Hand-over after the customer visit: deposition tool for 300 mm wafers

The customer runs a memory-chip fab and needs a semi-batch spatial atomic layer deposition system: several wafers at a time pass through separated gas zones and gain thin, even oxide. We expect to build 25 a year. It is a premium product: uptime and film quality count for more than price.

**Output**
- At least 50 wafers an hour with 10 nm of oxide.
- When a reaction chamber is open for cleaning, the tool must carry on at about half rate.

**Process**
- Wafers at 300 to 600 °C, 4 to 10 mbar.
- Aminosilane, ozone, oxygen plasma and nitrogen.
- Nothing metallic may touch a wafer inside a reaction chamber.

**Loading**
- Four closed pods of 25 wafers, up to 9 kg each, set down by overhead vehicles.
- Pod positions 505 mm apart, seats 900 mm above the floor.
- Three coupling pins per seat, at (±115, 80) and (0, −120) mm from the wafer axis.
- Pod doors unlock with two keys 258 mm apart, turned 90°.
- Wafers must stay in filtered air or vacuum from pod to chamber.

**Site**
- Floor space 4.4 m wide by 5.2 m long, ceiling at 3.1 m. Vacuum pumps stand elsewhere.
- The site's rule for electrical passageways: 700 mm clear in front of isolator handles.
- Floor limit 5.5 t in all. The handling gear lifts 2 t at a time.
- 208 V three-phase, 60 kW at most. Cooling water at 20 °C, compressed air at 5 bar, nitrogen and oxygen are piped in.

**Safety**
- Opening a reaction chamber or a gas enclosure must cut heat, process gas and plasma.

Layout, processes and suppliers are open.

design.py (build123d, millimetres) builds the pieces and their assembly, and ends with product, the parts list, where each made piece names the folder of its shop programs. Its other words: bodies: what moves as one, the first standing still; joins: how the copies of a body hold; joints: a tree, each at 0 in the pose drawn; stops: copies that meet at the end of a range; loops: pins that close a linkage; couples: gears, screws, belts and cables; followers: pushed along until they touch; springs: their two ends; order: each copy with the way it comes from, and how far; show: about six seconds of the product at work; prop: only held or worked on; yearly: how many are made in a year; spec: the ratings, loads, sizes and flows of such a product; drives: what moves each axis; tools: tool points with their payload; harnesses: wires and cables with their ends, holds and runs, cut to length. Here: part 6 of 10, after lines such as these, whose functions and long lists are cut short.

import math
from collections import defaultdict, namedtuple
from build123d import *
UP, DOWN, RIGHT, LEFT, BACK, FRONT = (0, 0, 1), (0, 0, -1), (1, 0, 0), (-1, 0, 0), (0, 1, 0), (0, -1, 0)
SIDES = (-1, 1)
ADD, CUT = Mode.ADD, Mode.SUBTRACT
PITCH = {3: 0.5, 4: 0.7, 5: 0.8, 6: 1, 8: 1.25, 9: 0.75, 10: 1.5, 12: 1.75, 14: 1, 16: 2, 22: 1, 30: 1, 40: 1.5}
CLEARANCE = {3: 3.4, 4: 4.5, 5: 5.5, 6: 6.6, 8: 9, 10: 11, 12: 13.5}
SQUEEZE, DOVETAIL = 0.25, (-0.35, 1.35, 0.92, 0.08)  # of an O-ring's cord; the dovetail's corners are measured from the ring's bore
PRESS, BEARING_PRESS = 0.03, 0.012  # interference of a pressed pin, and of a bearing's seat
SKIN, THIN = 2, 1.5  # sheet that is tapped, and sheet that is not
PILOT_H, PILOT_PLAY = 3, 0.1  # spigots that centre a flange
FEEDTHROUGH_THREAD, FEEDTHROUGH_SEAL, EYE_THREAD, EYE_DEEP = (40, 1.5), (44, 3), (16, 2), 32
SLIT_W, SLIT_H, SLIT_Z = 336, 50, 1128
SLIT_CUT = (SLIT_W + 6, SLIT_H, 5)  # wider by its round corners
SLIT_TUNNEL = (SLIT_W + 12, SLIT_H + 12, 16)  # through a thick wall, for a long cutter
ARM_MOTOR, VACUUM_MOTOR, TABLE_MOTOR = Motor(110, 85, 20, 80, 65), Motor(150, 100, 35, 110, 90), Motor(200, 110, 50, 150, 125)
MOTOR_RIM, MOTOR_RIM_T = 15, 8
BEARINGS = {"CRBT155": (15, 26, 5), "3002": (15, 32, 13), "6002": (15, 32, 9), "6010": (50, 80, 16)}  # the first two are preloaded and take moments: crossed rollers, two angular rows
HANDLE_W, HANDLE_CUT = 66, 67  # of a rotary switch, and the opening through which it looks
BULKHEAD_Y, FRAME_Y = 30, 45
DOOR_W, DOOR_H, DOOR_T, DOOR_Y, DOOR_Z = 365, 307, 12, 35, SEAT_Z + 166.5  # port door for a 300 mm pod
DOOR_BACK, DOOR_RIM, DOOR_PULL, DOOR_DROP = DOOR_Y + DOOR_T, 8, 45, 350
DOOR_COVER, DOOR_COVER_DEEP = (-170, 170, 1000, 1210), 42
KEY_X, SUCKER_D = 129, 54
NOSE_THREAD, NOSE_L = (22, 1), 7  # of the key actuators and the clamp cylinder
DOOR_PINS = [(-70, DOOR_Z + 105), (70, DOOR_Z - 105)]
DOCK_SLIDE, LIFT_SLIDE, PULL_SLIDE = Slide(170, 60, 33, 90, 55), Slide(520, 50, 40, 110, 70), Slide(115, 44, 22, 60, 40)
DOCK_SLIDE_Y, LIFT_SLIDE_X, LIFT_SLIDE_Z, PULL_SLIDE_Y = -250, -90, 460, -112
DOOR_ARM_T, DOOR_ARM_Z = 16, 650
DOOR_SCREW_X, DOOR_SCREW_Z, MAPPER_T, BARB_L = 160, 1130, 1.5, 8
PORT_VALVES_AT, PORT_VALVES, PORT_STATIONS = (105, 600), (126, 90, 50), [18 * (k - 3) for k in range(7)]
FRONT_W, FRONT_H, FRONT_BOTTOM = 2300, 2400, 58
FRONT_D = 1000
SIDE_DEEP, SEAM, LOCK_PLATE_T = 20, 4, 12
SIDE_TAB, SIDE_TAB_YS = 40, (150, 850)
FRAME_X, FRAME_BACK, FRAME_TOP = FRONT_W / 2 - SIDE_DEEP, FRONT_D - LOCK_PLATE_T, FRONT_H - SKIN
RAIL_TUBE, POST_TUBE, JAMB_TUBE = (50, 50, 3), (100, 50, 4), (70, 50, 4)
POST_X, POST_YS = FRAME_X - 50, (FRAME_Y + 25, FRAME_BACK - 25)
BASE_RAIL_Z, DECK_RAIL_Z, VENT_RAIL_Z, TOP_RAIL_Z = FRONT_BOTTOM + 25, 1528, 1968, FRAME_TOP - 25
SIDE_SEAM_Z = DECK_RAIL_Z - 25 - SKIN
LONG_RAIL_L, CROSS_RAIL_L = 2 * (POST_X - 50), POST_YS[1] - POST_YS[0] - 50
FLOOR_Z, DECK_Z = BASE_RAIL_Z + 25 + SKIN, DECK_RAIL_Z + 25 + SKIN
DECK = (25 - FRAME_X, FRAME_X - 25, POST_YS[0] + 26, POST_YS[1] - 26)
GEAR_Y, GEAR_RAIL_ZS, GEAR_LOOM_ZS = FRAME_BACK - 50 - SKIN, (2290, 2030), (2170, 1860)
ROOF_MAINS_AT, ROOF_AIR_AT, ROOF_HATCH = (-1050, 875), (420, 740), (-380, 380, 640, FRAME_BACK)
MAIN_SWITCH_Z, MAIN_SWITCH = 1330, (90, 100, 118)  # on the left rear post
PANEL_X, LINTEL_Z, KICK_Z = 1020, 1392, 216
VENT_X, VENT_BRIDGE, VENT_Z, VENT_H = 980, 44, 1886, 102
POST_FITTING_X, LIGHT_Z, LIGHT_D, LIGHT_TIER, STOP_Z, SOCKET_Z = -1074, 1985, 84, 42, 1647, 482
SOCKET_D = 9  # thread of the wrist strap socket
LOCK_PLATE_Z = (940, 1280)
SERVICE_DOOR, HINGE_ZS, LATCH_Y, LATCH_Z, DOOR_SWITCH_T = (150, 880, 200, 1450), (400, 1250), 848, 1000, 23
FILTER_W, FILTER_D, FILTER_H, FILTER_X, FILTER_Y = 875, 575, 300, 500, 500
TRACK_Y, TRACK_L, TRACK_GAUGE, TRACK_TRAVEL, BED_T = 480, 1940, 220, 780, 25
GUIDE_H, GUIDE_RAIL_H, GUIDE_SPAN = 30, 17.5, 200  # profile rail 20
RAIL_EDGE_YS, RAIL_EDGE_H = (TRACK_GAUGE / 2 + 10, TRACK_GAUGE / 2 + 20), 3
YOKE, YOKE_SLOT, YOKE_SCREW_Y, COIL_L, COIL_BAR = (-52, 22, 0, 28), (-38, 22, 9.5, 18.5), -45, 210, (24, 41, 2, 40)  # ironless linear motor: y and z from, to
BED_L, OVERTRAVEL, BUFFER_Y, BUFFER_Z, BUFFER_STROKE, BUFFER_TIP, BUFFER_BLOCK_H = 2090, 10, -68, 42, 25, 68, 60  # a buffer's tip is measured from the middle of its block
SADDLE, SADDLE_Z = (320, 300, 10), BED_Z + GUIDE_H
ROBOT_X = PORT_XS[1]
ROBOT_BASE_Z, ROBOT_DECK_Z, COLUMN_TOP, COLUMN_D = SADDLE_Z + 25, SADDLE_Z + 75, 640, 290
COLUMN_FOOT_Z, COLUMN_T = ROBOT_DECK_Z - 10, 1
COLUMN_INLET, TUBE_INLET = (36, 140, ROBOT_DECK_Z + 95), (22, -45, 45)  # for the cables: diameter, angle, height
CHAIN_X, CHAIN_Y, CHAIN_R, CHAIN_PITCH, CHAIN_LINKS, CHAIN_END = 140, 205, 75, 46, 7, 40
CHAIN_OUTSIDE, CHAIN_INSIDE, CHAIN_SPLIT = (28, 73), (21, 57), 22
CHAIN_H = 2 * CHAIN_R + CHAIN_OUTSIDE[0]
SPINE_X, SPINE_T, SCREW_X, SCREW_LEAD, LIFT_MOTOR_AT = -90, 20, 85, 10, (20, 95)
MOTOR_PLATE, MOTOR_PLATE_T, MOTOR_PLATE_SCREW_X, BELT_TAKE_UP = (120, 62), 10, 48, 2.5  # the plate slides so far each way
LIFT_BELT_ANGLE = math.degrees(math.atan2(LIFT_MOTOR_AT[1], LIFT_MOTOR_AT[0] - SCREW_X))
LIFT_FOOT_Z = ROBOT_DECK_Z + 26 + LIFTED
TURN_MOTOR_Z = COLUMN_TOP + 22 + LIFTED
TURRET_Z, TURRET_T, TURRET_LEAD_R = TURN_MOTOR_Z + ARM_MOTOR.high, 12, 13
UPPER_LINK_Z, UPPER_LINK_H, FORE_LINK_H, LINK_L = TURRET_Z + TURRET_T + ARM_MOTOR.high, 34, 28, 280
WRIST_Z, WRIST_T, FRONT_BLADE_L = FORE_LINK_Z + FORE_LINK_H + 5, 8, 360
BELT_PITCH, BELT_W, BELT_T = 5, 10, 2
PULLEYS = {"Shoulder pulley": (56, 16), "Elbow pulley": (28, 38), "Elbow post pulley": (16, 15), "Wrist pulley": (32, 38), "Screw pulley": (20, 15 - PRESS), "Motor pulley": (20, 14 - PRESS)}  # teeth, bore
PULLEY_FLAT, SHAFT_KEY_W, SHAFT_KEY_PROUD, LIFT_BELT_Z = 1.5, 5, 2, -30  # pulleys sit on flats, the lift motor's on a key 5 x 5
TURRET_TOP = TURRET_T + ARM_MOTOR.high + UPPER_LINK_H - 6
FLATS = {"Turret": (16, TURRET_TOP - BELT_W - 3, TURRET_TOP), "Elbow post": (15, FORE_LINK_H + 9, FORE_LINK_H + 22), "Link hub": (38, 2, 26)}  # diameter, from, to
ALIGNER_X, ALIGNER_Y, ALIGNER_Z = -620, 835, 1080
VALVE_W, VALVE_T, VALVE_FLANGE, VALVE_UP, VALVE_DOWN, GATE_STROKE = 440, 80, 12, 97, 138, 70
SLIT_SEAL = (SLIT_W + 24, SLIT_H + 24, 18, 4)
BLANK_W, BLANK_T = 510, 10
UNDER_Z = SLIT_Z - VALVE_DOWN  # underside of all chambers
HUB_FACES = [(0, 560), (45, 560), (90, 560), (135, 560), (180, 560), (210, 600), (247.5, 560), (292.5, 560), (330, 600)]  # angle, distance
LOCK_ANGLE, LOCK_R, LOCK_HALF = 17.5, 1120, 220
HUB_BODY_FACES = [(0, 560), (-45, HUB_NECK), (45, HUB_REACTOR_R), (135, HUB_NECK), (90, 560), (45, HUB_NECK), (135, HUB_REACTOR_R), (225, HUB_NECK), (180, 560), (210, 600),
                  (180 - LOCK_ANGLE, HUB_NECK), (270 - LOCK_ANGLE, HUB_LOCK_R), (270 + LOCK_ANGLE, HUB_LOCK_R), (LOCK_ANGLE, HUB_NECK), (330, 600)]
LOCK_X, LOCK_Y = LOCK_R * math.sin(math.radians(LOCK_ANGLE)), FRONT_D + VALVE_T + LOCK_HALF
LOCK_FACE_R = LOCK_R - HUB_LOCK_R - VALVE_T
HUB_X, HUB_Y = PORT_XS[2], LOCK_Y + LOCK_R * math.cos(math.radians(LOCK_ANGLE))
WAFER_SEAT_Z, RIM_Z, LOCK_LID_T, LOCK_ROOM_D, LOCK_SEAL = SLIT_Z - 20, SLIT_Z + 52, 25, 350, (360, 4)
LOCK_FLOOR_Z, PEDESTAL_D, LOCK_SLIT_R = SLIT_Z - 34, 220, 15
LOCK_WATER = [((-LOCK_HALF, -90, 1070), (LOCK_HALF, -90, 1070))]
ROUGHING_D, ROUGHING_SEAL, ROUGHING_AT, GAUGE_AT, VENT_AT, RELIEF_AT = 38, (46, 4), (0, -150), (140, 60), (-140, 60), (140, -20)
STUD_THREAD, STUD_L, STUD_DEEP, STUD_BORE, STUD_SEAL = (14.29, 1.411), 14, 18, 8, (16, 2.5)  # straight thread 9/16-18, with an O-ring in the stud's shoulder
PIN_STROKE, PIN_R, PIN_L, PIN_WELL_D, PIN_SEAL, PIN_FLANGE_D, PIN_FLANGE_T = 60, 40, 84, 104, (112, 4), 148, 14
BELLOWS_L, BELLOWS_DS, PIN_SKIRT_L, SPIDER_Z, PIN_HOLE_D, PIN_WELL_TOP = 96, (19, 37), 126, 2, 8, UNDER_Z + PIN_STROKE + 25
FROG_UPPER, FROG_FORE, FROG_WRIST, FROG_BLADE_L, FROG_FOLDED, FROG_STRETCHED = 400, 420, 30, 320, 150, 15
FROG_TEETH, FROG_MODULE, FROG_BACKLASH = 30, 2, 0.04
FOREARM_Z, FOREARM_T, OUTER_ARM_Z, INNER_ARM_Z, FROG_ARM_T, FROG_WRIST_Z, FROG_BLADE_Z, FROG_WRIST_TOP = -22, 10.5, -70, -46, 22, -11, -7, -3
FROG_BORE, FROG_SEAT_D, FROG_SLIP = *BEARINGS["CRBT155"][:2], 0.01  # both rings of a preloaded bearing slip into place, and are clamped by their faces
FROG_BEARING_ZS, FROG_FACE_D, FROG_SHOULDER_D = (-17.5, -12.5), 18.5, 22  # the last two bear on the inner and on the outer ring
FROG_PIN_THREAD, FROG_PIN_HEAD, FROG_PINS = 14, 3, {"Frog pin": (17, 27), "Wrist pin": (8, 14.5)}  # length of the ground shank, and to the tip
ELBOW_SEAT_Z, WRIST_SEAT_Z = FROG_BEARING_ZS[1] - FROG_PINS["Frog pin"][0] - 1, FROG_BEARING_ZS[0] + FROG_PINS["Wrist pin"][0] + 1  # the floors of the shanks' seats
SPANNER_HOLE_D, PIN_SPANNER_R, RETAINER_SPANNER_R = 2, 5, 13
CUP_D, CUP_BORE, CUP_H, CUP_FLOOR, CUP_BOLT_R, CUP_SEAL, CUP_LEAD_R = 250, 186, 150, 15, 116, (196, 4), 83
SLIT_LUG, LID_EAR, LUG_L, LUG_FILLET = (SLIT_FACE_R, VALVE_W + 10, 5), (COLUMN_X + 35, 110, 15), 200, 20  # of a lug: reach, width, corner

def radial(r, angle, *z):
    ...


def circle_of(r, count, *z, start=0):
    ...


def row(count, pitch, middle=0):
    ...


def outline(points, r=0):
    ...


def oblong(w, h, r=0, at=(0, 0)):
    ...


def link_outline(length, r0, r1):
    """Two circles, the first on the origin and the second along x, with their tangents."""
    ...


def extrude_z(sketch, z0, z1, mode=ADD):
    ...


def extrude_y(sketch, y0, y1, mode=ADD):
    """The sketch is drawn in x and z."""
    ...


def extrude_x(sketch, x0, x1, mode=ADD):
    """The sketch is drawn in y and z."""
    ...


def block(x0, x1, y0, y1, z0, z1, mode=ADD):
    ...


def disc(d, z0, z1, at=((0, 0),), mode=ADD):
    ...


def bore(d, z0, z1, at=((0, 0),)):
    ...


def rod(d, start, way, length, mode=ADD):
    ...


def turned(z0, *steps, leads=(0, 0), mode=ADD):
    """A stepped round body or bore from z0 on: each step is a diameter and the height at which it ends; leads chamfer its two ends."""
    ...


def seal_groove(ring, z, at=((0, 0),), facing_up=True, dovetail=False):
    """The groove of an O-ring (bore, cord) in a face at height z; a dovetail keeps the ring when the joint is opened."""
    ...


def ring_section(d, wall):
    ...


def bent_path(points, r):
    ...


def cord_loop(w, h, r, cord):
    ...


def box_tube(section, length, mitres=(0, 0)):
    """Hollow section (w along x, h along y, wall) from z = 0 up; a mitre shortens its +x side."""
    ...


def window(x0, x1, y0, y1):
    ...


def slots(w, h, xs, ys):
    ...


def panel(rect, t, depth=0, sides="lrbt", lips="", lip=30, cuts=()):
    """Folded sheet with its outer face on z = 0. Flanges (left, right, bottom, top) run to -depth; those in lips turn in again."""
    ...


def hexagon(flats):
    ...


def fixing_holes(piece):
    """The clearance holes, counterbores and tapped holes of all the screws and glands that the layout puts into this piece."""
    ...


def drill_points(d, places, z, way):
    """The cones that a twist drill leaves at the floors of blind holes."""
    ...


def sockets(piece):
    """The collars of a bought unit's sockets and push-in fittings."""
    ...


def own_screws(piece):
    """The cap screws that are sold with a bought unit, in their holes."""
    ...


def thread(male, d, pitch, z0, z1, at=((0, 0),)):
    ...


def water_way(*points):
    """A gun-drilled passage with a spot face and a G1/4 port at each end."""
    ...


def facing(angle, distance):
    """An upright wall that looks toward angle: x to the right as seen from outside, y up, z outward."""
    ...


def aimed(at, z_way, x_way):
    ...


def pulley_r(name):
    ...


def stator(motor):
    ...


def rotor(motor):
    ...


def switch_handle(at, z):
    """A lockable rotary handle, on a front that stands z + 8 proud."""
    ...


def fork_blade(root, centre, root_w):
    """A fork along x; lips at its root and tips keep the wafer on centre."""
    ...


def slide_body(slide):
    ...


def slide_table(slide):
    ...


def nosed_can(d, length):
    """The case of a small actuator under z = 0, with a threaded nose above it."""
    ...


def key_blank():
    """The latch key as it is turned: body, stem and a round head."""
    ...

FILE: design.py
def make_door_lift_cylinder_body():
    with BuildPart() as piece:
        slide_body(LIFT_SLIDE)
        block(*row(2, LIFT_SLIDE.length - 60), LIFT_SLIDE.wide / 2, LIFT_SLIDE.wide / 2 + 12, 7, 30)  # the encoder, which gives the mapper its height
        own_screws("Door lift cylinder body")
        sockets("Door lift cylinder body")
    return piece.part


def make_door_lift_cylinder_table():
    with BuildPart() as piece:
        slide_table(LIFT_SLIDE)
        fixing_holes("Door lift cylinder table")
    return piece.part


def make_door_pull_cylinder_body():
    with BuildPart() as piece:
        slide_body(PULL_SLIDE)
        own_screws("Door pull cylinder body")
        sockets("Door pull cylinder body")
    return piece.part


def make_door_pull_cylinder_table():
    with BuildPart() as piece:
        slide_table(PULL_SLIDE)
        fixing_holes("Door pull cylinder table")
    return piece.part

def make_door_carriage():
    # Angle between the door's two slides
    with BuildPart() as piece:
        y, x = BULKHEAD_Y - LIFT_SLIDE.high, -DOOR_ARM_T / 2 - PULL_SLIDE.high
        left, tip = LIFT_SLIDE_X - LIFT_SLIDE.wide / 2, PULL_SLIDE_Y - PULL_SLIDE.length / 2
        extrude_z(outline([(left, y), (left, y - 12), (x - 14, y - 12), (x - 14, tip), (x, tip), (x, y)]), DOOR_ARM_Z - 36, DOOR_ARM_Z + 36)
        fixing_holes("Door carriage")
    return piece.part


def make_door_arm():
    with BuildPart() as piece:
        tip, back, low, high = PULL_SLIDE_Y - 55, DOOR_BACK + 42, DOOR_ARM_Z - 25, DOOR_ARM_Z + 25
        extrude_x(outline([(tip, low), (back, low), (back, 992), (DOOR_BACK, 992), (DOOR_BACK, high), (tip, high)], 6.5), -DOOR_ARM_T / 2, DOOR_ARM_T / 2)
        fixing_holes("Door arm")
    return piece.part


def make_port_door():
    with BuildPart() as piece:
        extrude_y(oblong(DOOR_W, DOOR_H, 12, (0, DOOR_Z)), DOOR_Y + 2, DOOR_BACK)
        extrude_y(oblong(DOOR_W - 2 * DOOR_RIM, DOOR_H - 2 * DOOR_RIM, 8, (0, DOOR_Z)), DOOR_Y, DOOR_Y + 2)
        for x, z in DOOR_PINS:
            rod(SUCKER_D + 1, (x, DOOR_Y, z), BACK, 4, CUT)
            rod(6, (x, DOOR_Y, z), BACK, DOOR_T, CUT)
        for s in SIDES:
            rod(10.2, (s * KEY_X, DOOR_Y, DOOR_Z), BACK, DOOR_T, CUT)
            rod(NOSE_THREAD[0], (s * KEY_X, DOOR_BACK, DOOR_Z), FRONT, NOSE_L + 2, CUT)
        fixing_holes("Port door")
    return piece.part


def make_door_rim():
    with BuildPart() as piece:
        extrude_y(oblong(DOOR_W, DOOR_H, 12, (0, DOOR_Z)), DOOR_Y, DOOR_Y + 2)
        extrude_y(oblong(DOOR_W - 2 * DOOR_RIM, DOOR_H - 2 * DOOR_RIM, 8, (0, DOOR_Z)), DOOR_Y, DOOR_Y + 2, CUT)
    return piece.part


def make_door_pin():
    # Port door pin, 9 across and 11 proud; its tail takes the hose for the cup's suction.
    with BuildPart() as piece:
        turned(-DOOR_T - BARB_L, (4, -DOOR_T), (6 + PRESS, -4), (9, 11), leads=(0.4, 0))
        fillet(piece.edges().sort_by(Axis.Z)[-1], 2.5)
        bore(2.4, -DOOR_T - BARB_L, 2)
        rod(1.5, (-5, 0, 0), RIGHT, 10, CUT)
    return piece.part


def make_suction_cup():
    with BuildPart() as piece:
        revolve(Plane.XZ * outline([(4.6, -4), (SUCKER_D / 2 - 4, -4), (SUCKER_D / 2, 0), (SUCKER_D / 2 - 2, 0), (SUCKER_D / 2 - 6, -2.5), (12, -2.5), (12, -1), (4.6, -1)]), Axis.Z)
    return piece.part


def make_key_actuator_body():
    with BuildPart() as piece:
        nosed_can(32, 32)
        sockets("Key actuator body")
    return piece.part


def make_key_actuator_shaft():
    with BuildPart() as piece:
        disc(6, -27.9, 9)
        block(2.5, 3, -3, 3, 1, 9, CUT)
    return piece.part


def make_latch_key():
    # Port door T key: stem 5, head 13 x 4, on the flat of the actuator's shaft.
    with BuildPart() as piece:
        add(key_blank())
        extrude_z(oblong(20, 20) - oblong(4, 13, 1.5), 5, 9, CUT)
        bore(6 - PRESS, 1 - DOOR_T, 9 - DOOR_T)
        block(2.5, 3.5, -2.5, 2.5, 1 - DOOR_T, 9 - DOOR_T)
    return piece.part


def make_door_cover():
    with BuildPart() as piece:
        panel(DOOR_COVER, SKIN, DOOR_COVER_DEEP)
        fixing_holes("Door cover")
    return piece.part


def make_mapping_sensor():
    # Its bracket lies under the door cover's screws, and its head looks over the door into the pod
    with BuildPart() as piece:
        top = DOOR_COVER[3]
        extrude_z(oblong(2 * DOOR_SCREW_X + 12, 20, 3, (0, DOOR_SCREW_Z)), 0, MAPPER_T)
        block(-30, 30, DOOR_SCREW_Z, top + 32, 0, MAPPER_T)
        block(-30, 30, top + 1, top + 32, -36, 0)
        fixing_holes("Mapping sensor")
    return piece.part


def make_port_valve_terminal():
    # Five valves and the ejector beside their bus node
    with BuildPart() as piece:
        w, h, deep = PORT_VALVES
        extrude_z(oblong(w + 22, 24, 4), 0, 4)
        extrude_z(oblong(w, h, 2), 0, deep - 8)
        for x in PORT_STATIONS:
            block(x - 7.5, x + 7.5, 6 - h / 2, h / 2 - 6, deep - 8, deep)
        own_screws("Port valve terminal")
        sockets("Port valve terminal")
    return piece.part


# ---- Front end: frame and skin


def post_cover(side, z0, z1):
    x0, x1 = sorted((side * (PANEL_X + SEAM / 2), side * (FRAME_X - SEAM / 2)))
    panel((x0, x1, z0, z1), SKIN, FRAME_Y, lips="lr", lip=22)


def side_panel(side, bottom, top, cuts=()):
    """Its top and bottom flanges run on as tabs over the frame's cross rails."""
    panel((*sorted((0, side * FRONT_D)), bottom, top), SKIN, SIDE_DEEP, cuts=cuts)
    for z in (bottom, top - SKIN):
        block(*(side * y for y in SIDE_TAB_YS), z, z + SKIN, -SIDE_DEEP - SIDE_TAB, -SIDE_DEEP)


def light_tier():
    rod(LIGHT_D - 2, (0, 0, LIGHT_D / 2 + 6), BACK, LIGHT_TIER)
    rod(20, (0, 0, LIGHT_D / 2 + 6), BACK, LIGHT_TIER, CUT)


def make_corner_post():
    with BuildPart() as piece:
        box_tube(POST_TUBE, FRAME_TOP - FRONT_BOTTOM)
        fixing_holes("Corner post")
    return piece.part


def make_long_rail():
    with BuildPart() as piece:
        box_tube(RAIL_TUBE, LONG_RAIL_L)
        fixing_holes("Long rail")
    return piece.part


def make_cross_rail():
    with BuildPart() as piece:
        box_tube(RAIL_TUBE, CROSS_RAIL_L)
        fixing_holes("Cross rail")
    return piece.part


def make_mullion():
    # Stands between two ports and takes the bolts of both.
    with BuildPart() as piece:
        box_tube(POST_TUBE, DECK_RAIL_Z - BASE_RAIL_Z - 50)
        fixing_holes("Mullion")
    return piece.part


def make_end_mullion():
    with BuildPart() as piece:
        box_tube(JAMB_TUBE, DECK_RAIL_Z - BASE_RAIL_Z - 50)
        fixing_holes("End mullion")
    return piece.part


def make_floor_grille():
    # The clean air leaves through its slots
    with BuildPart() as piece:
        panel(DECK, SKIN, cuts=slots(20, 160, row(32, 60), (220, 780)))
        fixing_holes("Floor grille")
    return piece.part


def make_filter_deck():
    # Lies on the frame's rails and is welded to them on all four sides
    with BuildPart() as piece:
        panel((*DECK[:2], *POST_YS), SKIN, cuts=slots(FILTER_W - 40, FILTER_D - 40, row(2, 2 * FILTER_X), [FILTER_Y]))
        for at in [(s * POST_X, y) for s in SIDES for y in POST_YS]:
            extrude_z(oblong(POST_TUBE[0] + 2, POST_TUBE[1] + 2, 0, at), -SKIN, 0, CUT)
        fixing_holes("Filter deck")
    return piece.part


def make_top_panel():
    with BuildPart() as piece:
        panel((SEAM / 2 - PANEL_X, PANEL_X - SEAM / 2, VENT_RAIL_Z + SEAM / 2, FRONT_H), SKIN, FRAME_Y, lips="bt")
        fixing_holes("Top panel")
    return piece.part


def make_vent_panel():
    with BuildPart() as piece:
        xs = [s * x for s in SIDES for x in row(106, 9, (VENT_X + VENT_BRIDGE / 2) / 2)] + row(2, 9)
        panel((SEAM / 2 - PANEL_X, PANEL_X - SEAM / 2, DECK_RAIL_Z + SEAM / 2, VENT_RAIL_Z - SEAM / 2), SKIN, FRAME_Y, lips="bt",
              cuts=slots(2.5, VENT_H / 2 - 2, xs, row(2, VENT_H / 2 + 2, VENT_Z)))
        fixing_holes("Vent panel")
    return piece.part


def make_lintel_panel():
    with BuildPart() as piece:
        panel((SEAM / 2 - PANEL_X, PANEL_X - SEAM / 2, LINTEL_Z, DECK_RAIL_Z - SEAM / 2), SKIN, FRAME_Y, lips="t")
        fixing_holes("Lintel panel")
    return piece.part


def make_left_upper_post_cover():
    with BuildPart() as piece:
        post_cover(-1, DECK_RAIL_Z + SEAM / 2, FRONT_H)
        bore(22.3, -SKIN, 0, [(POST_FITTING_X, STOP_Z), (POST_FITTING_X, LIGHT_Z + 100)])
        bore(12, -SKIN, 0, [(POST_FITTING_X + 36, STOP_Z + 70)])  # for the buzzer
        fixing_holes("Left upper post cover")
    return piece.part


def make_left_lower_post_cover():
    with BuildPart() as piece:
        post_cover(-1, KICK_Z + SEAM / 2, DECK_RAIL_Z - SEAM / 2)
        fixing_holes("Left lower post cover")
    return piece.part


def make_right_upper_post_cover():
    with BuildPart() as piece:
        post_cover(1, DECK_RAIL_Z + SEAM / 2, FRONT_H)
        fixing_holes("Right upper post cover")
    return piece.part


def make_right_lower_post_cover():
    with BuildPart() as piece:
        post_cover(1, KICK_Z + SEAM / 2, DECK_RAIL_Z - SEAM / 2)
        fixing_holes("Right lower post cover")
    return piece.part


def make_kick_plate():
    # Its three screws bear on the lip behind their holes.
    with BuildPart() as piece:
        half = (FRAME_X - PANEL_X - SEAM) / 2
        panel((-half, half, FRONT_BOTTOM + 6, KICK_Z - SEAM / 2), SKIN, FRAME_Y, lips="b", lip=34)
        fixing_holes("Kick plate")
    return piece.part


def make_left_side_panel():
    with BuildPart() as piece:
        switch_y = POST_YS[1] - (POST_TUBE[1] + MAIN_SWITCH[0]) / 2
        side_panel(-1, FRONT_BOTTOM - SKIN, SIDE_SEAM_Z, slots(HANDLE_CUT, HANDLE_CUT, [-switch_y], [MAIN_SWITCH_Z]))
        fixing_holes("Left side panel")
    return piece.part


def make_right_side_panel():
    # The door's opening has room above to lift it off its pins
    with BuildPart() as piece:
        y0, y1, z0, z1 = SERVICE_DOOR
        side_panel(1, FRONT_BOTTOM - SKIN, SIDE_SEAM_Z, [window(y0 + 30, y1 - 12, z0 + 12, z1 - 12)])
        fixing_holes("Right side panel")
    return piece.part


def make_upper_side_panel():
    # Comes off to change a filter
    with BuildPart() as piece:
        side_panel(1, SIDE_SEAM_Z, FRONT_H + THIN)
        fixing_holes("Upper side panel")
    return piece.part


def make_service_door():
    # Lies on the side panel
    with BuildPart() as piece:
        y0, y1, z0, z1 = SERVICE_DOOR
        extrude_z(oblong(y1 - y0 - 10, z1 - z0, 10, ((y0 + y1 + 10) / 2, (z0 + z1) / 2)), 0, 3)
        fixing_holes("Service door")
    return piece.part


def make_hinge_pin_half():
    with BuildPart() as piece:
        rod(12, (0, -40, 8), BACK, 40)
        rod(6, (0, 0, 8), BACK, 20)
        block(-30, 0, -40, 0, 0, 6)
    return piece.part


def make_hinge_socket_half():
    with BuildPart() as piece:
        rod(12, (0, 0, 8), BACK, 40)
        block(0, 36, 0, 40, 3, 8)
        rod(6.1, (0, 0, 8), BACK, 22, CUT)
    return piece.part


def make_door_latch_housing():
    with BuildPart() as piece:
        turned(-18, (22, 3), (30, 6))
        bore(12.1, -18, 6)
    return piece.part


def make_door_latch_knob():
    with BuildPart() as piece:
        turned(-22, (12, 6), (22, 9))
        extrude_z(oblong(8, 44, 3), 9, 22)
        fixing_holes("Door latch knob")
    return piece.part


def make_door_latch_cam():
    with BuildPart() as piece:
        line = [(-10, 0, -23.5), (13, 0, -23.5), (22, 0, -3.8), (42, 0, -3.8)]
        sweep(Plane(line[0], x_dir=BACK, z_dir=RIGHT) * oblong(18, 3), bent_path(line, 4.5))
        fixing_holes("Door latch cam")
    return piece.part


def make_door_switch():
    with BuildPart() as piece:
        block(-44, 44, -46, 12, -DOOR_SWITCH_T, 0)
        fixing_holes("Door switch")
    return piece.part


def make_main_switch():
    with BuildPart() as piece:
        wide, high, deep = MAIN_SWITCH
        extrude_z(oblong(wide, high), -deep, 0)
        block(-wide / 2, 4 - wide / 2, *row(2, high + 32), -83, -53)
        switch_handle((0, 0), SKIN)
        own_screws("Main switch")
    return piece.part


def make_lock_plate():
    # The rear wall's middle band, with a slit 300 for each lock
    with BuildPart() as piece:
        block(-FRAME_X, FRAME_X, *LOCK_PLATE_Z, 0, LOCK_PLATE_T)
        for s in SIDES:
            extrude_z(oblong(*SLIT_CUT, (-HUB_X - s * LOCK_X, SLIT_Z)), 0, LOCK_PLATE_T, CUT)
        fixing_holes("Lock plate")
    return piece.part


def make_lower_rear_panel():
    with BuildPart() as piece:
        panel((-FRAME_X, FRAME_X, FRONT_BOTTOM + 2, LOCK_PLATE_Z[0] - 1), THIN)
        fixing_holes("Lower rear panel")
    return piece.part


def make_upper_rear_panel():
    with BuildPart() as piece:
        panel((-FRAME_X, FRAME_X, LOCK_PLATE_Z[1] + 1, FRAME_TOP), THIN)
        fixing_holes("Upper rear panel")
    return piece.part


def make_roof():
    # Open over the switchgear
    with BuildPart() as piece:
        x0, x1, y0, y1 = ROOF_HATCH
        panel((2 - FRAME_X, FRAME_X - 2, FRAME_Y + 2, FRAME_BACK), THIN, cuts=[window(x0 + 20, x1 - 20, y0 + 20, GEAR_Y)])
        fixing_holes("Roof")
    return piece.part


def make_roof_hatch():
    # Vents the switchgear, and comes off to reach it
    with BuildPart() as piece:
        panel(ROOF_HATCH, THIN, cuts=slots(8, 120, row(25, 24), [830]))
        fixing_holes("Roof hatch")
    return piece.part


def make_control_plate():
    with BuildPart() as piece:
        panel((-370, 370, GEAR_LOOM_ZS[1] - 25, TOP_RAIL_Z + 20), SKIN)
        fixing_holes("Control plate")
    return piece.part


def make_fan_filter_unit():
    with BuildPart() as piece:
        extrude_z(oblong(FILTER_W, FILTER_D), 0, FILTER_H)
        extrude_z(oblong(FILTER_W - 40, FILTER_D - 40), 0, 6, CUT)
        bore(232, FILTER_H - 60, FILTER_H)
        disc(90, FILTER_H - 60, FILTER_H - 10)
        sockets("Fan filter unit")
    return piece.part


def make_ioniser_bar():
    with BuildPart() as piece:
        block(-850, 850, -15, 15, -4, 0)
        extrude_x(oblong(30, 50, 6, (0, -25)), -825, 825)
        disc(8, -58, -50, [(x, 0) for x in row(16, 100)])
        own_screws("Ioniser bar")
        sockets("Ioniser bar")
    return piece.part


def make_signal_light_body():
    with BuildPart() as piece:
        top = 38 + 3 * LIGHT_TIER
        block(-30, 30, 0, top + 28, 0, 6)
        for y0, y1 in ((0, 38), (top, top + 28)):
            rod(LIGHT_D, (0, y0, LIGHT_D / 2 + 6), BACK, y1 - y0)
            block(-30, 30, y0, y1, 0, 30)
        rod(20, (0, 38, LIGHT_D / 2 + 6), BACK, 3 * LIGHT_TIER)
        fixing_holes("Signal light body")
    return piece.part


def make_signal_light_clear():
    with BuildPart() as piece:
        light_tier()
    return piece.part


def make_signal_light_green():
    with BuildPart() as piece:
        light_tier()
    return piece.part


def make_signal_light_red():
    with BuildPart() as piece:
        light_tier()
    return piece.part


def make_stop_guard():
    with BuildPart() as piece:
        revolve(Plane.XZ * outline([(11.2, 0), (40, 0), (44, 42), (41, 42), (37, 3), (11.2, 3)]), Axis.Z)
    return piece.part


def make_stop_button():
    with BuildPart() as piece:
        turned(-40, (19, -16), (22, 0), (29.5, 11), (22, 20), (40, 37))
        fillet(piece.edges().sort_by(Axis.Z)[-1], 7)
    return piece.part


def make_stop_button_nut():
    with BuildPart() as piece:
        extrude_z(hexagon(29), -6, 0)
        bore(22, -6, 0)
    return piece.part


def make_wrist_strap_socket():
    with BuildPart() as piece:
        turned(-12, (SOCKET_D, 0), (24, 9))
        bore(4, -8, 9)
    return piece.part


# ---- Track, front robot and aligner


def guide_section(play=0):
    half = [(10 + play, 0), (10 + play, 6 + play), (7.3 + play, 8.5), (7.3 + play, 11), (10 + play, 13.5 - play), (10 + play, GUIDE_RAIL_H + play)]
    return outline(half + [(-y, z) for y, z in half[::-1]])


def pulley(name, keyed=False):
    teeth, d = PULLEYS[name]
    disc(2 * pulley_r(name), 0, BELT_W + 2)
    bore(d, 0, BELT_W + 2)
    bore(2.8, 0, BELT_W + 2, circle_of(pulley_r(name) - 0.3, teeth))
    if keyed:
        block(0, round(d) / 2 + SHAFT_KEY_PROUD + 0.3, -SHAFT_KEY_W / 2, SHAFT_KEY_W / 2, 0, BELT_W + 2, CUT)
    else:
        extrude_z(ring_section(d + 1, 0) & oblong(d, d, 0, (d - PULLEY_FLAT, 0)), 0, BELT_W + 2)


def pulley_flat(d, z0, z1):
    """The flat on a shaft's end; the pulley is pressed on down to its step."""
    block(d / 2 - PULLEY_FLAT, d, -d, d, z0, z1, CUT)


def shaft_key(d):
    block(0, d / 2 + SHAFT_KEY_PROUD, -SHAFT_KEY_W / 2, SHAFT_KEY_W / 2, LIFT_BELT_Z + 1, LIFT_BELT_Z + BELT_W + 1)


def belt_loop(length, first, second):
    extrude_z(link_outline(length, pulley_r(first) + BELT_T, pulley_r(second) + BELT_T), 1, 1 + BELT_W)
    extrude_z(link_outline(length, pulley_r(first), pulley_r(second)), 1, 1 + BELT_W, CUT)


def belt_tensioner(first, second):
    """Two clamps on the ends of an open belt, half way along one strand, and the screw that draws them together."""
    r0, r1 = (pulley_r(name) + BELT_T / 2 for name in (first, second))
    lean = math.degrees(math.acos((r0 - r1) / LINK_L))
    with Locations(Pos(LINK_L / 2, 0, 1) * Rot(0, 0, lean) * Pos((r0 + r1) / 2, 0)):
        for s in SIDES:
            block(-7, 3, s * 3, s * 23, 0, BELT_W)
        rod(3, (-4, -26, BELT_W / 2), BACK, 52)


def pulley_flanges(name):
    for z in (0, BELT_W + 1.2):
        extrude_z(ring_section(2 * pulley_r(name) + 5, 4.5), z, z + 0.8)


def motor_plate_outline(grow=0):
    with BuildSketch() as sketch:
        SlotOverall(*(size + 2 * grow for size in MOTOR_PLATE))
    return sketch.sketch


def chain_band(high, wide, mode=ADD, r=CHAIN_R):
    """Along the drag chain's middle line, from the fixed end on the floor round to the moving one."""
    run, middle, upper = CHAIN_LINKS * CHAIN_PITCH, CHAIN_H / 2, ROBOT_X - CHAIN_END
    outer, inner = r + high / 2, r - high / 2
    with BuildSketch() as band:
        with BuildLine():
            Polyline((run, middle - inner), (-CHAIN_END, middle - inner), (-CHAIN_END, middle - outer), (run, middle - outer))
            Polyline((run, middle + inner), (upper, middle + inner), (upper, middle + outer), (run, middle + outer))
            for r in (outer, inner):
                CenterArc((run, middle), r, -90, 180)
        make_face()
    extrude_y(band.sketch, -wide / 2, wide / 2, mode)


def servo_case(square, length, flange, bolts, spigot, shaft):
    """The flange lies on z = 0 and the body runs to length, up or down."""
    way = math.copysign(1, length)
    extrude_z(oblong(square, square, 3), 0, length)
    bore(square / 5 + 2, way * flange, length, circle_of(bolts / 2, 4, start=45))
    disc(spigot, -way * 2.5, 0)
    bore(shaft + 0.1, -way * 2.5, 0.8 * length)
    block(-square / 2 - 9, -square / 2, -9, 9, 0.55 * length, 0.85 * length)  # plug bases


def link_body(high, r0, r1):
    extrude_z(link_outline(LINK_L, r0, r1), 0, high)
    extrude_z(link_outline(LINK_L, r0 - 4, r1 - 4), high - 23, high, CUT)
    disc(12, 0, high, [(x, 0) for x in row(2, 90, LINK_L / 2)])
    bore(17, 0, high)
    bore(12, 0, high, [(LINK_L, 0)])


def link_cover(r0, r1):
    extrude_z(link_outline(LINK_L, r0, r1), 0, THIN)
    bore(40, 0, THIN, [(LINK_L, 0)])


def make_track_bed():
    with BuildPart() as piece:
        extrude_z(oblong(BED_L, TRACK_GAUGE + 60, 10), -BED_T, 0)
        block(-TRACK_L / 2, TRACK_L / 2, *RAIL_EDGE_YS, 0, RAIL_EDGE_H)  # lines up the master rail
        fixing_holes("Track bed")
    return piece.part


def make_track_rail():
    with BuildPart() as piece:
        extrude_x(guide_section(), -TRACK_L / 2, TRACK_L / 2)
        fixing_holes("Track rail")
        own_screws("Track rail")
    return piece.part


def make_lift_rail():
    with BuildPart() as piece:
        extrude_x(guide_section(), -199, 199)
        fixing_holes("Lift rail")
    return piece.part


def make_guide_block():
    with BuildPart() as piece:
        block(-46, 46, -22, 22, 4.6, GUIDE_H)
        extrude_x(guide_section(0.05), -46, 46, CUT)
        fixing_holes("Guide block")
    return piece.part


def make_linear_motor_track():
    # A U-channel with magnets on both cheeks: their pull stays inside it
    with BuildPart() as piece:
        block(-960, 960, *YOKE)
        block(-960, 960, *YOKE_SLOT, CUT)
        fixing_holes("Linear motor track")
        own_screws("Linear motor track")
    return piece.part


def make_linear_motor_coil():
    # Has no iron, so the magnets do not pull on it
    with BuildPart() as piece:
        y0, y1, z0, z1 = YOKE_SLOT
        block(*row(2, COIL_L), *COIL_BAR)
        block(*row(2, COIL_L), y0 + 3, COIL_BAR[0], z0 + 1, z1 - 1)
        fixing_holes("Linear motor coil")
    return piece.part


def make_track_buffer():
    # Hydraulic shock absorber along the track: it stops the coasting robot's 21 J while the guide blocks are still on their rails
    with BuildPart() as piece:
        nose = BUFFER_TIP - 8 - BUFFER_STROKE
        block(-20, 20, -27, 27, 0, BUFFER_BLOCK_H)
        rod(25, (nose, 0, BUFFER_Z), LEFT, 110)
        rod(8, (nose, 0, BUFFER_Z), RIGHT, BUFFER_STROKE)
        rod(20, (BUFFER_TIP, 0, BUFFER_Z), LEFT, 8)
        own_screws("Track buffer")
    return piece.part


def make_drag_chain():
    with BuildPart() as piece:
        run, half = CHAIN_LINKS * CHAIN_PITCH, CHAIN_INSIDE[1] / 2
        chain_band(*CHAIN_OUTSIDE)
        chain_band(*CHAIN_INSIDE, CUT)
        chain_band(CHAIN_INSIDE[0], CHAIN_SPLIT, CUT, CHAIN_R + CHAIN_INSIDE[0] / 2)  # the outer bars are split, to press the cables in
        block(-CHAIN_END, 0, -half, half, CHAIN_OUTSIDE[0] / 2, CHAIN_OUTSIDE[0], CUT)
        for start, z in ((0, 0), (ROBOT_X, CHAIN_H / 2)):  # windows between the cross bars
            links = int((run - start) / CHAIN_PITCH)
            extrude_z(Sketch([Face(w) for w in slots(0.55 * CHAIN_PITCH, 2 * half, row(links, CHAIN_PITCH, run - links * CHAIN_PITCH / 2), [0])]), z, z + CHAIN_H / 2, CUT)
        with Locations(*[Pos(run, 0, CHAIN_H / 2) * Rot(0, angle, 0) * Pos(CHAIN_R, 0, 0) for angle in row(5, 36)]):
            Box(1.5 * CHAIN_OUTSIDE[0], 2 * half, 0.45 * CHAIN_PITCH, mode=CUT)
        fixing_holes("Drag chain")
    return piece.part


def make_chain_bracket():
    # Carries the drag chain's moving end
    with BuildPart() as piece:
        panel((CHAIN_X - 60, CHAIN_X + 5, SADDLE_Z + 2, FLOOR_Z + CHAIN_H + 4), 3, 95, "t")
        fixing_holes("Chain bracket")
    return piece.part


def make_saddle():
    with BuildPart() as piece:
        extrude_z(oblong(*SADDLE), 0, ROBOT_BASE_Z - SADDLE_Z)
        block(*row(2, SADDLE[0]), -42, 42, 0, 10, CUT)
        fixing_holes("Saddle")
    return piece.part


def make_robot_base():
    # The lift belt runs in the pocket underneath
    with BuildPart() as piece:
        turned(ROBOT_BASE_Z, (COLUMN_D + 6, COLUMN_FOOT_Z), (COLUMN_D - 0.4, ROBOT_DECK_Z))
        run = Vector(LIFT_MOTOR_AT) - Vector(SCREW_X, 0)
        extrude_z(aimed((SCREW_X, 0, 0), UP, run) * link_outline(run.length, 28, 28), ROBOT_BASE_Z, ROBOT_DECK_Z - 15, CUT)
        bore(32 - BEARING_PRESS, ROBOT_DECK_Z - 9, ROBOT_DECK_Z, [(SCREW_X, 0)])
        bore(27, ROBOT_BASE_Z, ROBOT_DECK_Z, [(SCREW_X, 0)])
        bore(50, ROBOT_BASE_Z, ROBOT_DECK_Z, [LIFT_MOTOR_AT])
        extrude_z(Pos(*LIFT_MOTOR_AT) * motor_plate_outline(BELT_TAKE_UP + 0.5), ROBOT_DECK_Z - MOTOR_PLATE_T, ROBOT_DECK_Z, CUT)
        fixing_holes("Robot base")
    return piece.part


def make_lift_motor_plate():
    # Slides on its slots to tension the lift belt
    with BuildPart() as piece:
        extrude_z(motor_plate_outline(), -MOTOR_PLATE_T, 0)
        bore(50, -MOTOR_PLATE_T, 0)
        with BuildSketch():
            with Locations(*[(s * MOTOR_PLATE_SCREW_X, 0) for s in SIDES]):
                SlotCenterToCenter(2 * BELT_TAKE_UP, CLEARANCE[5], LIFT_BELT_ANGLE)
        extrude(amount=-MOTOR_PLATE_T, mode=CUT)
        fixing_holes("Lift motor plate")
    return piece.part


def make_robot_spine():
    with BuildPart() as piece:
        block(SPINE_X - SPINE_T, SPINE_X, -50, 50, ROBOT_DECK_Z, COLUMN_TOP)
        block(SPINE_X, SPINE_X + RAIL_EDGE_H, 10, 20, ROBOT_DECK_Z, COLUMN_TOP)  # lines up the rail
        fixing_holes("Robot spine")
    return piece.part


def make_column_cover():
    with BuildPart() as piece:
        extrude_z(ring_section(COLUMN_D + 2 * COLUMN_T, COLUMN_T), COLUMN_FOOT_Z, COLUMN_TOP)
        d, angle, z = COLUMN_INLET
        rod(d, (0, 0, z), radial(1, angle, 0), COLUMN_D, CUT)
        fixing_holes("Column cover")
    return piece.part


def make_column_cap():
    with BuildPart() as piece:
        disc(COLUMN_D + 6, COLUMN_TOP, COLUMN_TOP + 5)
        bore(84, COLUMN_TOP, COLUMN_TOP + 5)
        fixing_holes("Column cap")
    return piece.part


def make_lift_carriage():
    with BuildPart() as piece:
        face = SPINE_X + GUIDE_H
        block(face, SCREW_X + 28, -44, 44, LIFT_FOOT_Z, LIFT_FOOT_Z + 20)
        block(face, face + 11, -44, 44, LIFT_FOOT_Z, LIFT_FOOT_Z + 65)
        bore(28.1, LIFT_FOOT_Z, LIFT_FOOT_Z + 20, [(SCREW_X, 0)])
        bore(40, LIFT_FOOT_Z, LIFT_FOOT_Z + 20)
        fixing_holes("Lift carriage")
    return piece.part


def make_lift_tube():
    with BuildPart() as piece:
        extrude_z(ring_section(80, 14), LIFT_FOOT_Z + 20, TURN_MOTOR_Z - 15)
        fixing_holes("Lift tube")
    return piece.part


def make_lift_head():
    with BuildPart() as piece:
        disc(ARM_MOTOR.d + 2 * MOTOR_RIM, TURN_MOTOR_Z - 15, TURN_MOTOR_Z)
        bore(40, TURN_MOTOR_Z - 15, TURN_MOTOR_Z)
        fixing_holes("Lift head")
    return piece.part


def make_ball_screw():
    with BuildPart() as piece:
        turned(-32, (15, 0), (19, 4), (16, 394))
        pulley_flat(15 - PRESS, -32, LIFT_BELT_Z + BELT_W + 2)
    return piece.part


def make_ball_nut():
    with BuildPart() as piece:
        turned(-10, (48, 0), (28, 47))
        bore(16.1, -10, 47)
        fixing_holes("Ball nut")
    return piece.part


def make_lift_motor_case():
    with BuildPart() as piece:
        servo_case(60, 136, 7.5, 70, 50, 14)
        own_screws("Lift motor case")
    return piece.part


def make_lift_motor_shaft():
    with BuildPart() as piece:
        disc(14, LIFT_BELT_Z, 102)
        shaft_key(14)
    return piece.part


def make_screw_pulley():
    with BuildPart() as piece:
        pulley("Screw pulley")
        pulley_flanges("Screw pulley")
    return piece.part


def make_motor_pulley():
    with BuildPart() as piece:
        pulley("Motor pulley", keyed=True)
        pulley_flanges("Motor pulley")
    return piece.part


def make_shoulder_pulley():
    with BuildPart() as piece:
        pulley("Shoulder pulley")
    return piece.part


def make_elbow_pulley():
    with BuildPart() as piece:
        pulley("Elbow pulley")
        pulley_flanges("Elbow pulley")
    return piece.part


def make_elbow_post_pulley():
    with BuildPart() as piece:
        pulley("Elbow post pulley")
    return piece.part


def make_wrist_pulley():
    with BuildPart() as piece:
        pulley("Wrist pulley")
        pulley_flanges("Wrist pulley")
    return piece.part


def make_lift_belt():
    with BuildPart() as piece:
        belt_loop(math.dist(LIFT_MOTOR_AT, (SCREW_X, 0)), "Screw pulley", "Motor pulley")
    return piece.part


def make_elbow_belt():
    with BuildPart() as piece:
        belt_loop(LINK_L, "Shoulder pulley", "Elbow pulley")
        belt_tensioner("Shoulder pulley", "Elbow pulley")
    return piece.part


def make_wrist_belt():
    with BuildPart() as piece:
        belt_loop(LINK_L, "Elbow post pulley", "Wrist pulley")
        belt_tensioner("Elbow post pulley", "Wrist pulley")
    return piece.part


def make_arm_motor_stator():
    with BuildPart() as piece:
        stator(ARM_MOTOR)
        fixing_holes("Arm motor stator")
    return piece.part


def make_arm_motor_rotor():
    with BuildPart() as piece:
        rotor(ARM_MOTOR)
        fixing_holes("Arm motor rotor")
    return piece.part


def make_turret():
    # Its post rises through the reach motor and holds the shoulder pulley still
    with BuildPart() as piece:
        turned(0, (ARM_MOTOR.d + 2 * MOTOR_RIM, TURRET_T), (16 + PRESS, TURRET_TOP), leads=(0.5, 1))
        pulley_flat(*FLATS["Turret"])
        bore(2 * TURRET_LEAD_R + 10, 0, 7)  # the reach motor's leads come up the axis
        bore(8, 0, TURRET_T, [(TURRET_LEAD_R, 0)])
        fixing_holes("Turret")
    return piece.part


def make_upper_link():
    with BuildPart() as piece:
        link_body(UPPER_LINK_H, 56, 34)
        fixing_holes("Upper link")
    return piece.part


def make_fore_link():
    with BuildPart() as piece:
        link_body(FORE_LINK_H, 34, 35)
        fixing_holes("Fore link")
    return piece.part


def make_upper_link_cover():
    with BuildPart() as piece:
        link_cover(56, 34)
        fixing_holes("Upper link cover")
    return piece.part


def make_fore_link_cover():
    with BuildPart() as piece:
        link_cover(34, 35)
        fixing_holes("Fore link cover")
    return piece.part


def make_elbow_post():
    # Carries the elbow's bearing, and the fore link's fixed pulley above it
    with BuildPart() as piece:
        turned(23 - UPPER_LINK_H, (12 + PRESS, 0), (19, 2), (15 + BEARING_PRESS, FORE_LINK_H + 22), leads=(0.5, 0.5))
        pulley_flat(*FLATS["Elbow post"])
    return piece.part


def make_wrist_post():
    with BuildPart() as piece:
        turned(23 - FORE_LINK_H, (12 + PRESS, 0), (19, 2), (15 + BEARING_PRESS, 16), leads=(0.5, 0.5))
    return piece.part


def make_link_hub():
    with BuildPart() as piece:
        turned(0, (38 + PRESS, 26), leads=(0, 0.5))
        outside, width = BEARINGS["3002"][1:]
        turned(0, (outside - BEARING_PRESS, width), (27, width + 2), (17, 26), leads=(0.5, 0), mode=CUT)
        pulley_flat(*FLATS["Link hub"])
        fixing_holes("Link hub")
    return piece.part


def make_wrist():
    with BuildPart() as piece:
        extrude_z(link_outline(70, 26, 36), 0, WRIST_T)
        fixing_holes("Wrist")
    return piece.part


def make_front_blade():
    with BuildPart() as piece:
        fork_blade(62, FRONT_BLADE_L, 70)
        fixing_holes("Front blade")
    return piece.part


def make_aligner_bracket():
    with BuildPart() as piece:
        extrude_z(oblong(220, FRAME_BACK - ALIGNER_Y + 24, 4, (-80, (FRAME_BACK - ALIGNER_Y - 24) / 2)), 0, 15)
        extrude_z(oblong(160, 80, 15, (-80, 78)), 0, 15, CUT)
        bore(30, 0, 15)
        fixing_holes("Aligner bracket")
    return piece.part


def make_aligner_motor_case():
    with BuildPart() as piece:
        servo_case(40, -82, 5, 46, 30, 8)
        fixing_holes("Aligner motor case")
    return piece.part


def make_aligner_motor_shaft():
    with BuildPart() as piece:
        disc(8, -60, 25)
    return piece.part


def make_aligner_chuck():
    with BuildPart() as piece:
        turned(8, (20, 38), (70, 44))
        bore(7.9, 8, 27)
        bore(60, 43.5, 44)
    return piece.part


def make_edge_sensor():
    with BuildPart() as piece:
        block(-35, 15, -12, 12, 0, 75)
        block(-8, 15, -12, 12, 16, 55, CUT)
        fixing_holes("Edge sensor")
    return piece.part


# ---- Slit valves, pin lifts, load locks and transfer chamber


def hub_corners(faces=HUB_FACES):
    corners = []
    for (a, p), (b, q) in zip(faces, faces[1:] + faces[:1]):
        turn = math.radians(b - a)
        corners.append(Vector(radial(p, a)) + Vector(radial((q - p * math.cos(turn)) / math.sin(turn), a + 90)))
    return corners


def hub_plan():
    """The transfer chamber with its necks; the inside corners keep the cutter's radius."""
    corners = hub_corners(HUB_BODY_FACES)
    inside = [b for a, b, c in zip(corners[-1:] + corners, corners, corners[1:] + corners) if (b - a).cross(c - b).Z < 0]
    with BuildSketch() as plan:
        Polygon(*corners, align=None)
        fillet([plan.vertices().sort_by_distance(at)[0] for at in inside], LUG_FILLET)
    return plan.sketch


def slit(angle, r0, r1, z=SLIT_Z, section=SLIT_TUNNEL):
    """Slit 300, outward from r0 to r1."""
    extrude(facing(angle, r0) * oblong(*section, (0, z)), r1 - r0, dir=radial(1, angle, 0), mode=CUT)


def pumping_ports(z0, z1, dy=0):
    valve, *small = [(x, y + dy) for x, y in (ROUGHING_AT, GAUGE_AT, VENT_AT, RELIEF_AT)]
    bore(ROUGHING_D, z0, z1, [valve])
    seal_groove(ROUGHING_SEAL, z0, [valve], facing_up=False)
    bore(STUD_THREAD[0], z0, z0 + STUD_DEEP, small)
    bore(STUD_BORE, z0, z1, small)

def pumping_threads(z, dy=0):
    return thread(False, *STUD_THREAD, z, z + STUD_DEEP, [(x, y + dy) for x, y in (GAUGE_AT, VENT_AT, RELIEF_AT)])


def lock_corners(side):
    inward, knee = 90 + side * LOCK_ANGLE, LOCK_HALF * math.tan(math.radians(LOCK_ANGLE / 2))
    face, across = Vector(radial(LOCK_FACE_R, inward)), Vector(radial(VALVE_W / 2, inward - side * 90))
    return [Vector(at) for at in ((-side * LOCK_HALF, -LOCK_HALF), (side * LOCK_HALF, -LOCK_HALF), (side * LOCK_HALF, knee), face + across, face - across, (-side * LOCK_HALF, -knee))]


def lock_body(side):
    corners = lock_corners(side)
    with BuildSketch() as plan:
        Polygon(*corners, align=None)
        fillet(plan.vertices().sort_by_distance(corners[-1])[0], LUG_FILLET)
    extrude_z(plan.sketch, UNDER_Z, RIM_Z)
    bore(LOCK_ROOM_D, LOCK_FLOOR_Z, RIM_Z)
    slit(-90, LOCK_SLIT_R, LOCK_HALF)
    slit(90 + side * LOCK_ANGLE, LOCK_SLIT_R, LOCK_FACE_R)
    disc(PEDESTAL_D, LOCK_FLOOR_Z, WAFER_SEAT_Z)  # cools the wafer on its way back
    bore(PIN_WELL_D, UNDER_Z, PIN_WELL_TOP)
    bore(PIN_HOLE_D, UNDER_Z, WAFER_SEAT_Z, circle_of(PIN_R, 3, start=90))
    pumping_ports(UNDER_Z, LOCK_FLOOR_Z)
    seal_groove(LOCK_SEAL, RIM_Z)
    water_way(*LOCK_WATER[0])


def wrist_gear():
    """Involute teeth, a quarter pitch off the arm's line so that two like forearms mesh."""
    pitch_r = FROG_TEETH * FROG_MODULE / 2
    base, root, tip = pitch_r * math.cos(math.radians(20)), pitch_r - 1.25 * FROG_MODULE, pitch_r + FROG_MODULE
    involute = lambda r: math.degrees(math.tan(math.acos(base / r)) - math.acos(base / r))
    half_tooth = 90 / FROG_TEETH - math.degrees(FROG_BACKLASH / 4 / pitch_r)
    flank = [(r, half_tooth + involute(pitch_r) - involute(max(r, base))) for r in (root, base, (base + pitch_r) / 2, pitch_r, (pitch_r + tip) / 2, tip)]
    middles = [(k + 0.25) * 360 / FROG_TEETH for k in range(FROG_TEETH)]
    with BuildSketch() as sketch:
        with BuildLine():
            for a in middles:
                rising, falling = [radial(r, a - half) for r, half in flank], [radial(r, a + half) for r, half in flank[::-1]]
                for side in (rising, falling[::-1]):
                    Line(*side[:2])
                    ThreePointArc(*side[1:4])
                    ThreePointArc(*side[3:])
                Line(rising[-1], falling[0])
                Line(falling[-1], radial(root, a + 360 / FROG_TEETH - flank[0][1]))
        make_face()
    return sketch.sketch


def upper_arm(z, hub_r):
    elbow, low = [(FROG_UPPER, 0)], FROG_BEARING_ZS[0]
    extrude_z(link_outline(FROG_UPPER, hub_r, 18), z, z + FROG_ARM_T)
    disc(30, z, FOREARM_Z - 1, elbow)
    disc(FROG_FACE_D, z, low, elbow)
    bore(FROG_BORE, ELBOW_SEAT_Z, low, elbow)


def spanner_holes(r):
    return [(0, s * r) for s in SIDES]


def joint_pin(name, stock):
    """Its ground shank runs on into a bored seat, and its thread draws the head onto the bearing's inner ring."""
    shank, length = FROG_PINS[name]
    turned(-length, (FROG_PIN_THREAD, -shank - 2), (FROG_PIN_THREAD - 1.6, -shank), (FROG_BORE - FROG_SLIP + stock, 0), (FROG_FACE_D, FROG_PIN_HEAD), leads=(0.6, 0.3))
    bore(SPANNER_HOLE_D, 0, FROG_PIN_HEAD, spanner_holes(PIN_SPANNER_R))
    drill_points(SPANNER_HOLE_D, spanner_holes(PIN_SPANNER_R), 0, DOWN)


def joint_pin_thread(name):
    shank, length = FROG_PINS[name]
    return FROG_PIN_THREAD, PITCH[FROG_PIN_THREAD], -length, -shank - 2


def motor_cup():
    """Its register centres the stator, and its spigot the next cup."""
    floor = CUP_FLOOR - CUP_H
    turned(-CUP_H - PILOT_H, (CUP_BORE - PILOT_PLAY, -CUP_H), (CUP_D, 20 - CUP_H), (CUP_D - 44, -12), (CUP_D, 0), leads=(0.5, 0.5))
    turned(-CUP_H - PILOT_H, (FEEDTHROUGH_THREAD[0], floor), (VACUUM_MOTOR.d + 2 * MOTOR_RIM + PILOT_PLAY, floor + 5), (CUP_BORE, 0), leads=(0, 0.5), mode=CUT)
    seal_groove(CUP_SEAL, 0)


def make_slit_valve_body():
    with BuildPart() as piece:
        block(-190, 190, -VALVE_DOWN, 70, 0, VALVE_T)
        for z in (0, VALVE_T - VALVE_FLANGE):
            block(-VALVE_W / 2, VALVE_W / 2, -VALVE_DOWN, VALVE_UP, z, z + VALVE_FLANGE)
        block(-80, 80, -438, -VALVE_DOWN, 10, 70)  # actuator
        block(-47, 47, -572, -438, 15, 65)
        block(80, 158, -428, -198, 20, 55)  # pilot valves
        block(-150, -80, -419, -215, 20, 55)  # position switches
        extrude_z(Sketch([Face(w) for w in slots(5, 30, row(7, 12), (-160, -395))]), 64, 70, CUT)
        extrude_z(Sketch([Face(w) for w in slots(1.5, 296, row(2, 110), [-290])]), 69, 70, CUT)  # the seams of the actuator's cover
        extrude_z(oblong(*SLIT_CUT), 0, VALVE_T, CUT)
        block(-182, 182, -115, 42, 29, 51, CUT)
        rod(20.1, (0, -110, VALVE_T / 2), FRONT, 280, CUT)
        w, h, r, cord = SLIT_SEAL
        groove = oblong(w + 1.3 * cord, h + 1.3 * cord, r + 0.65 * cord) - oblong(w - 1.3 * cord, h - 1.3 * cord, r - 0.65 * cord)
        for z in (0, VALVE_T - (1 - SQUEEZE) * cord):
            extrude_z(groove, z, z + (1 - SQUEEZE) * cord, CUT)
        fixing_holes("Slit valve body")
        sockets("Slit valve body")
    return piece.part


def make_slit_valve_gate():
    with BuildPart() as piece:
        extrude_z(oblong(SLIT_W + 20, SLIT_H + 20, 12), 29.5, 50.5)
        rod(20, (0, -30, VALVE_T / 2), FRONT, 280)
    return piece.part


def make_slit_seal():
    with BuildPart() as piece:
        cord_loop(*SLIT_SEAL)
    return piece.part


def make_slit_blank():
    with BuildPart() as piece:
        extrude_z(oblong(BLANK_W, VALVE_UP + VALVE_DOWN, 6, (0, (VALVE_UP - VALVE_DOWN) / 2)), 0, BLANK_T)
        bore(12, 0, BLANK_T, [(s * 235, 0) for s in SIDES])
        fixing_holes("Slit blank")
    return piece.part
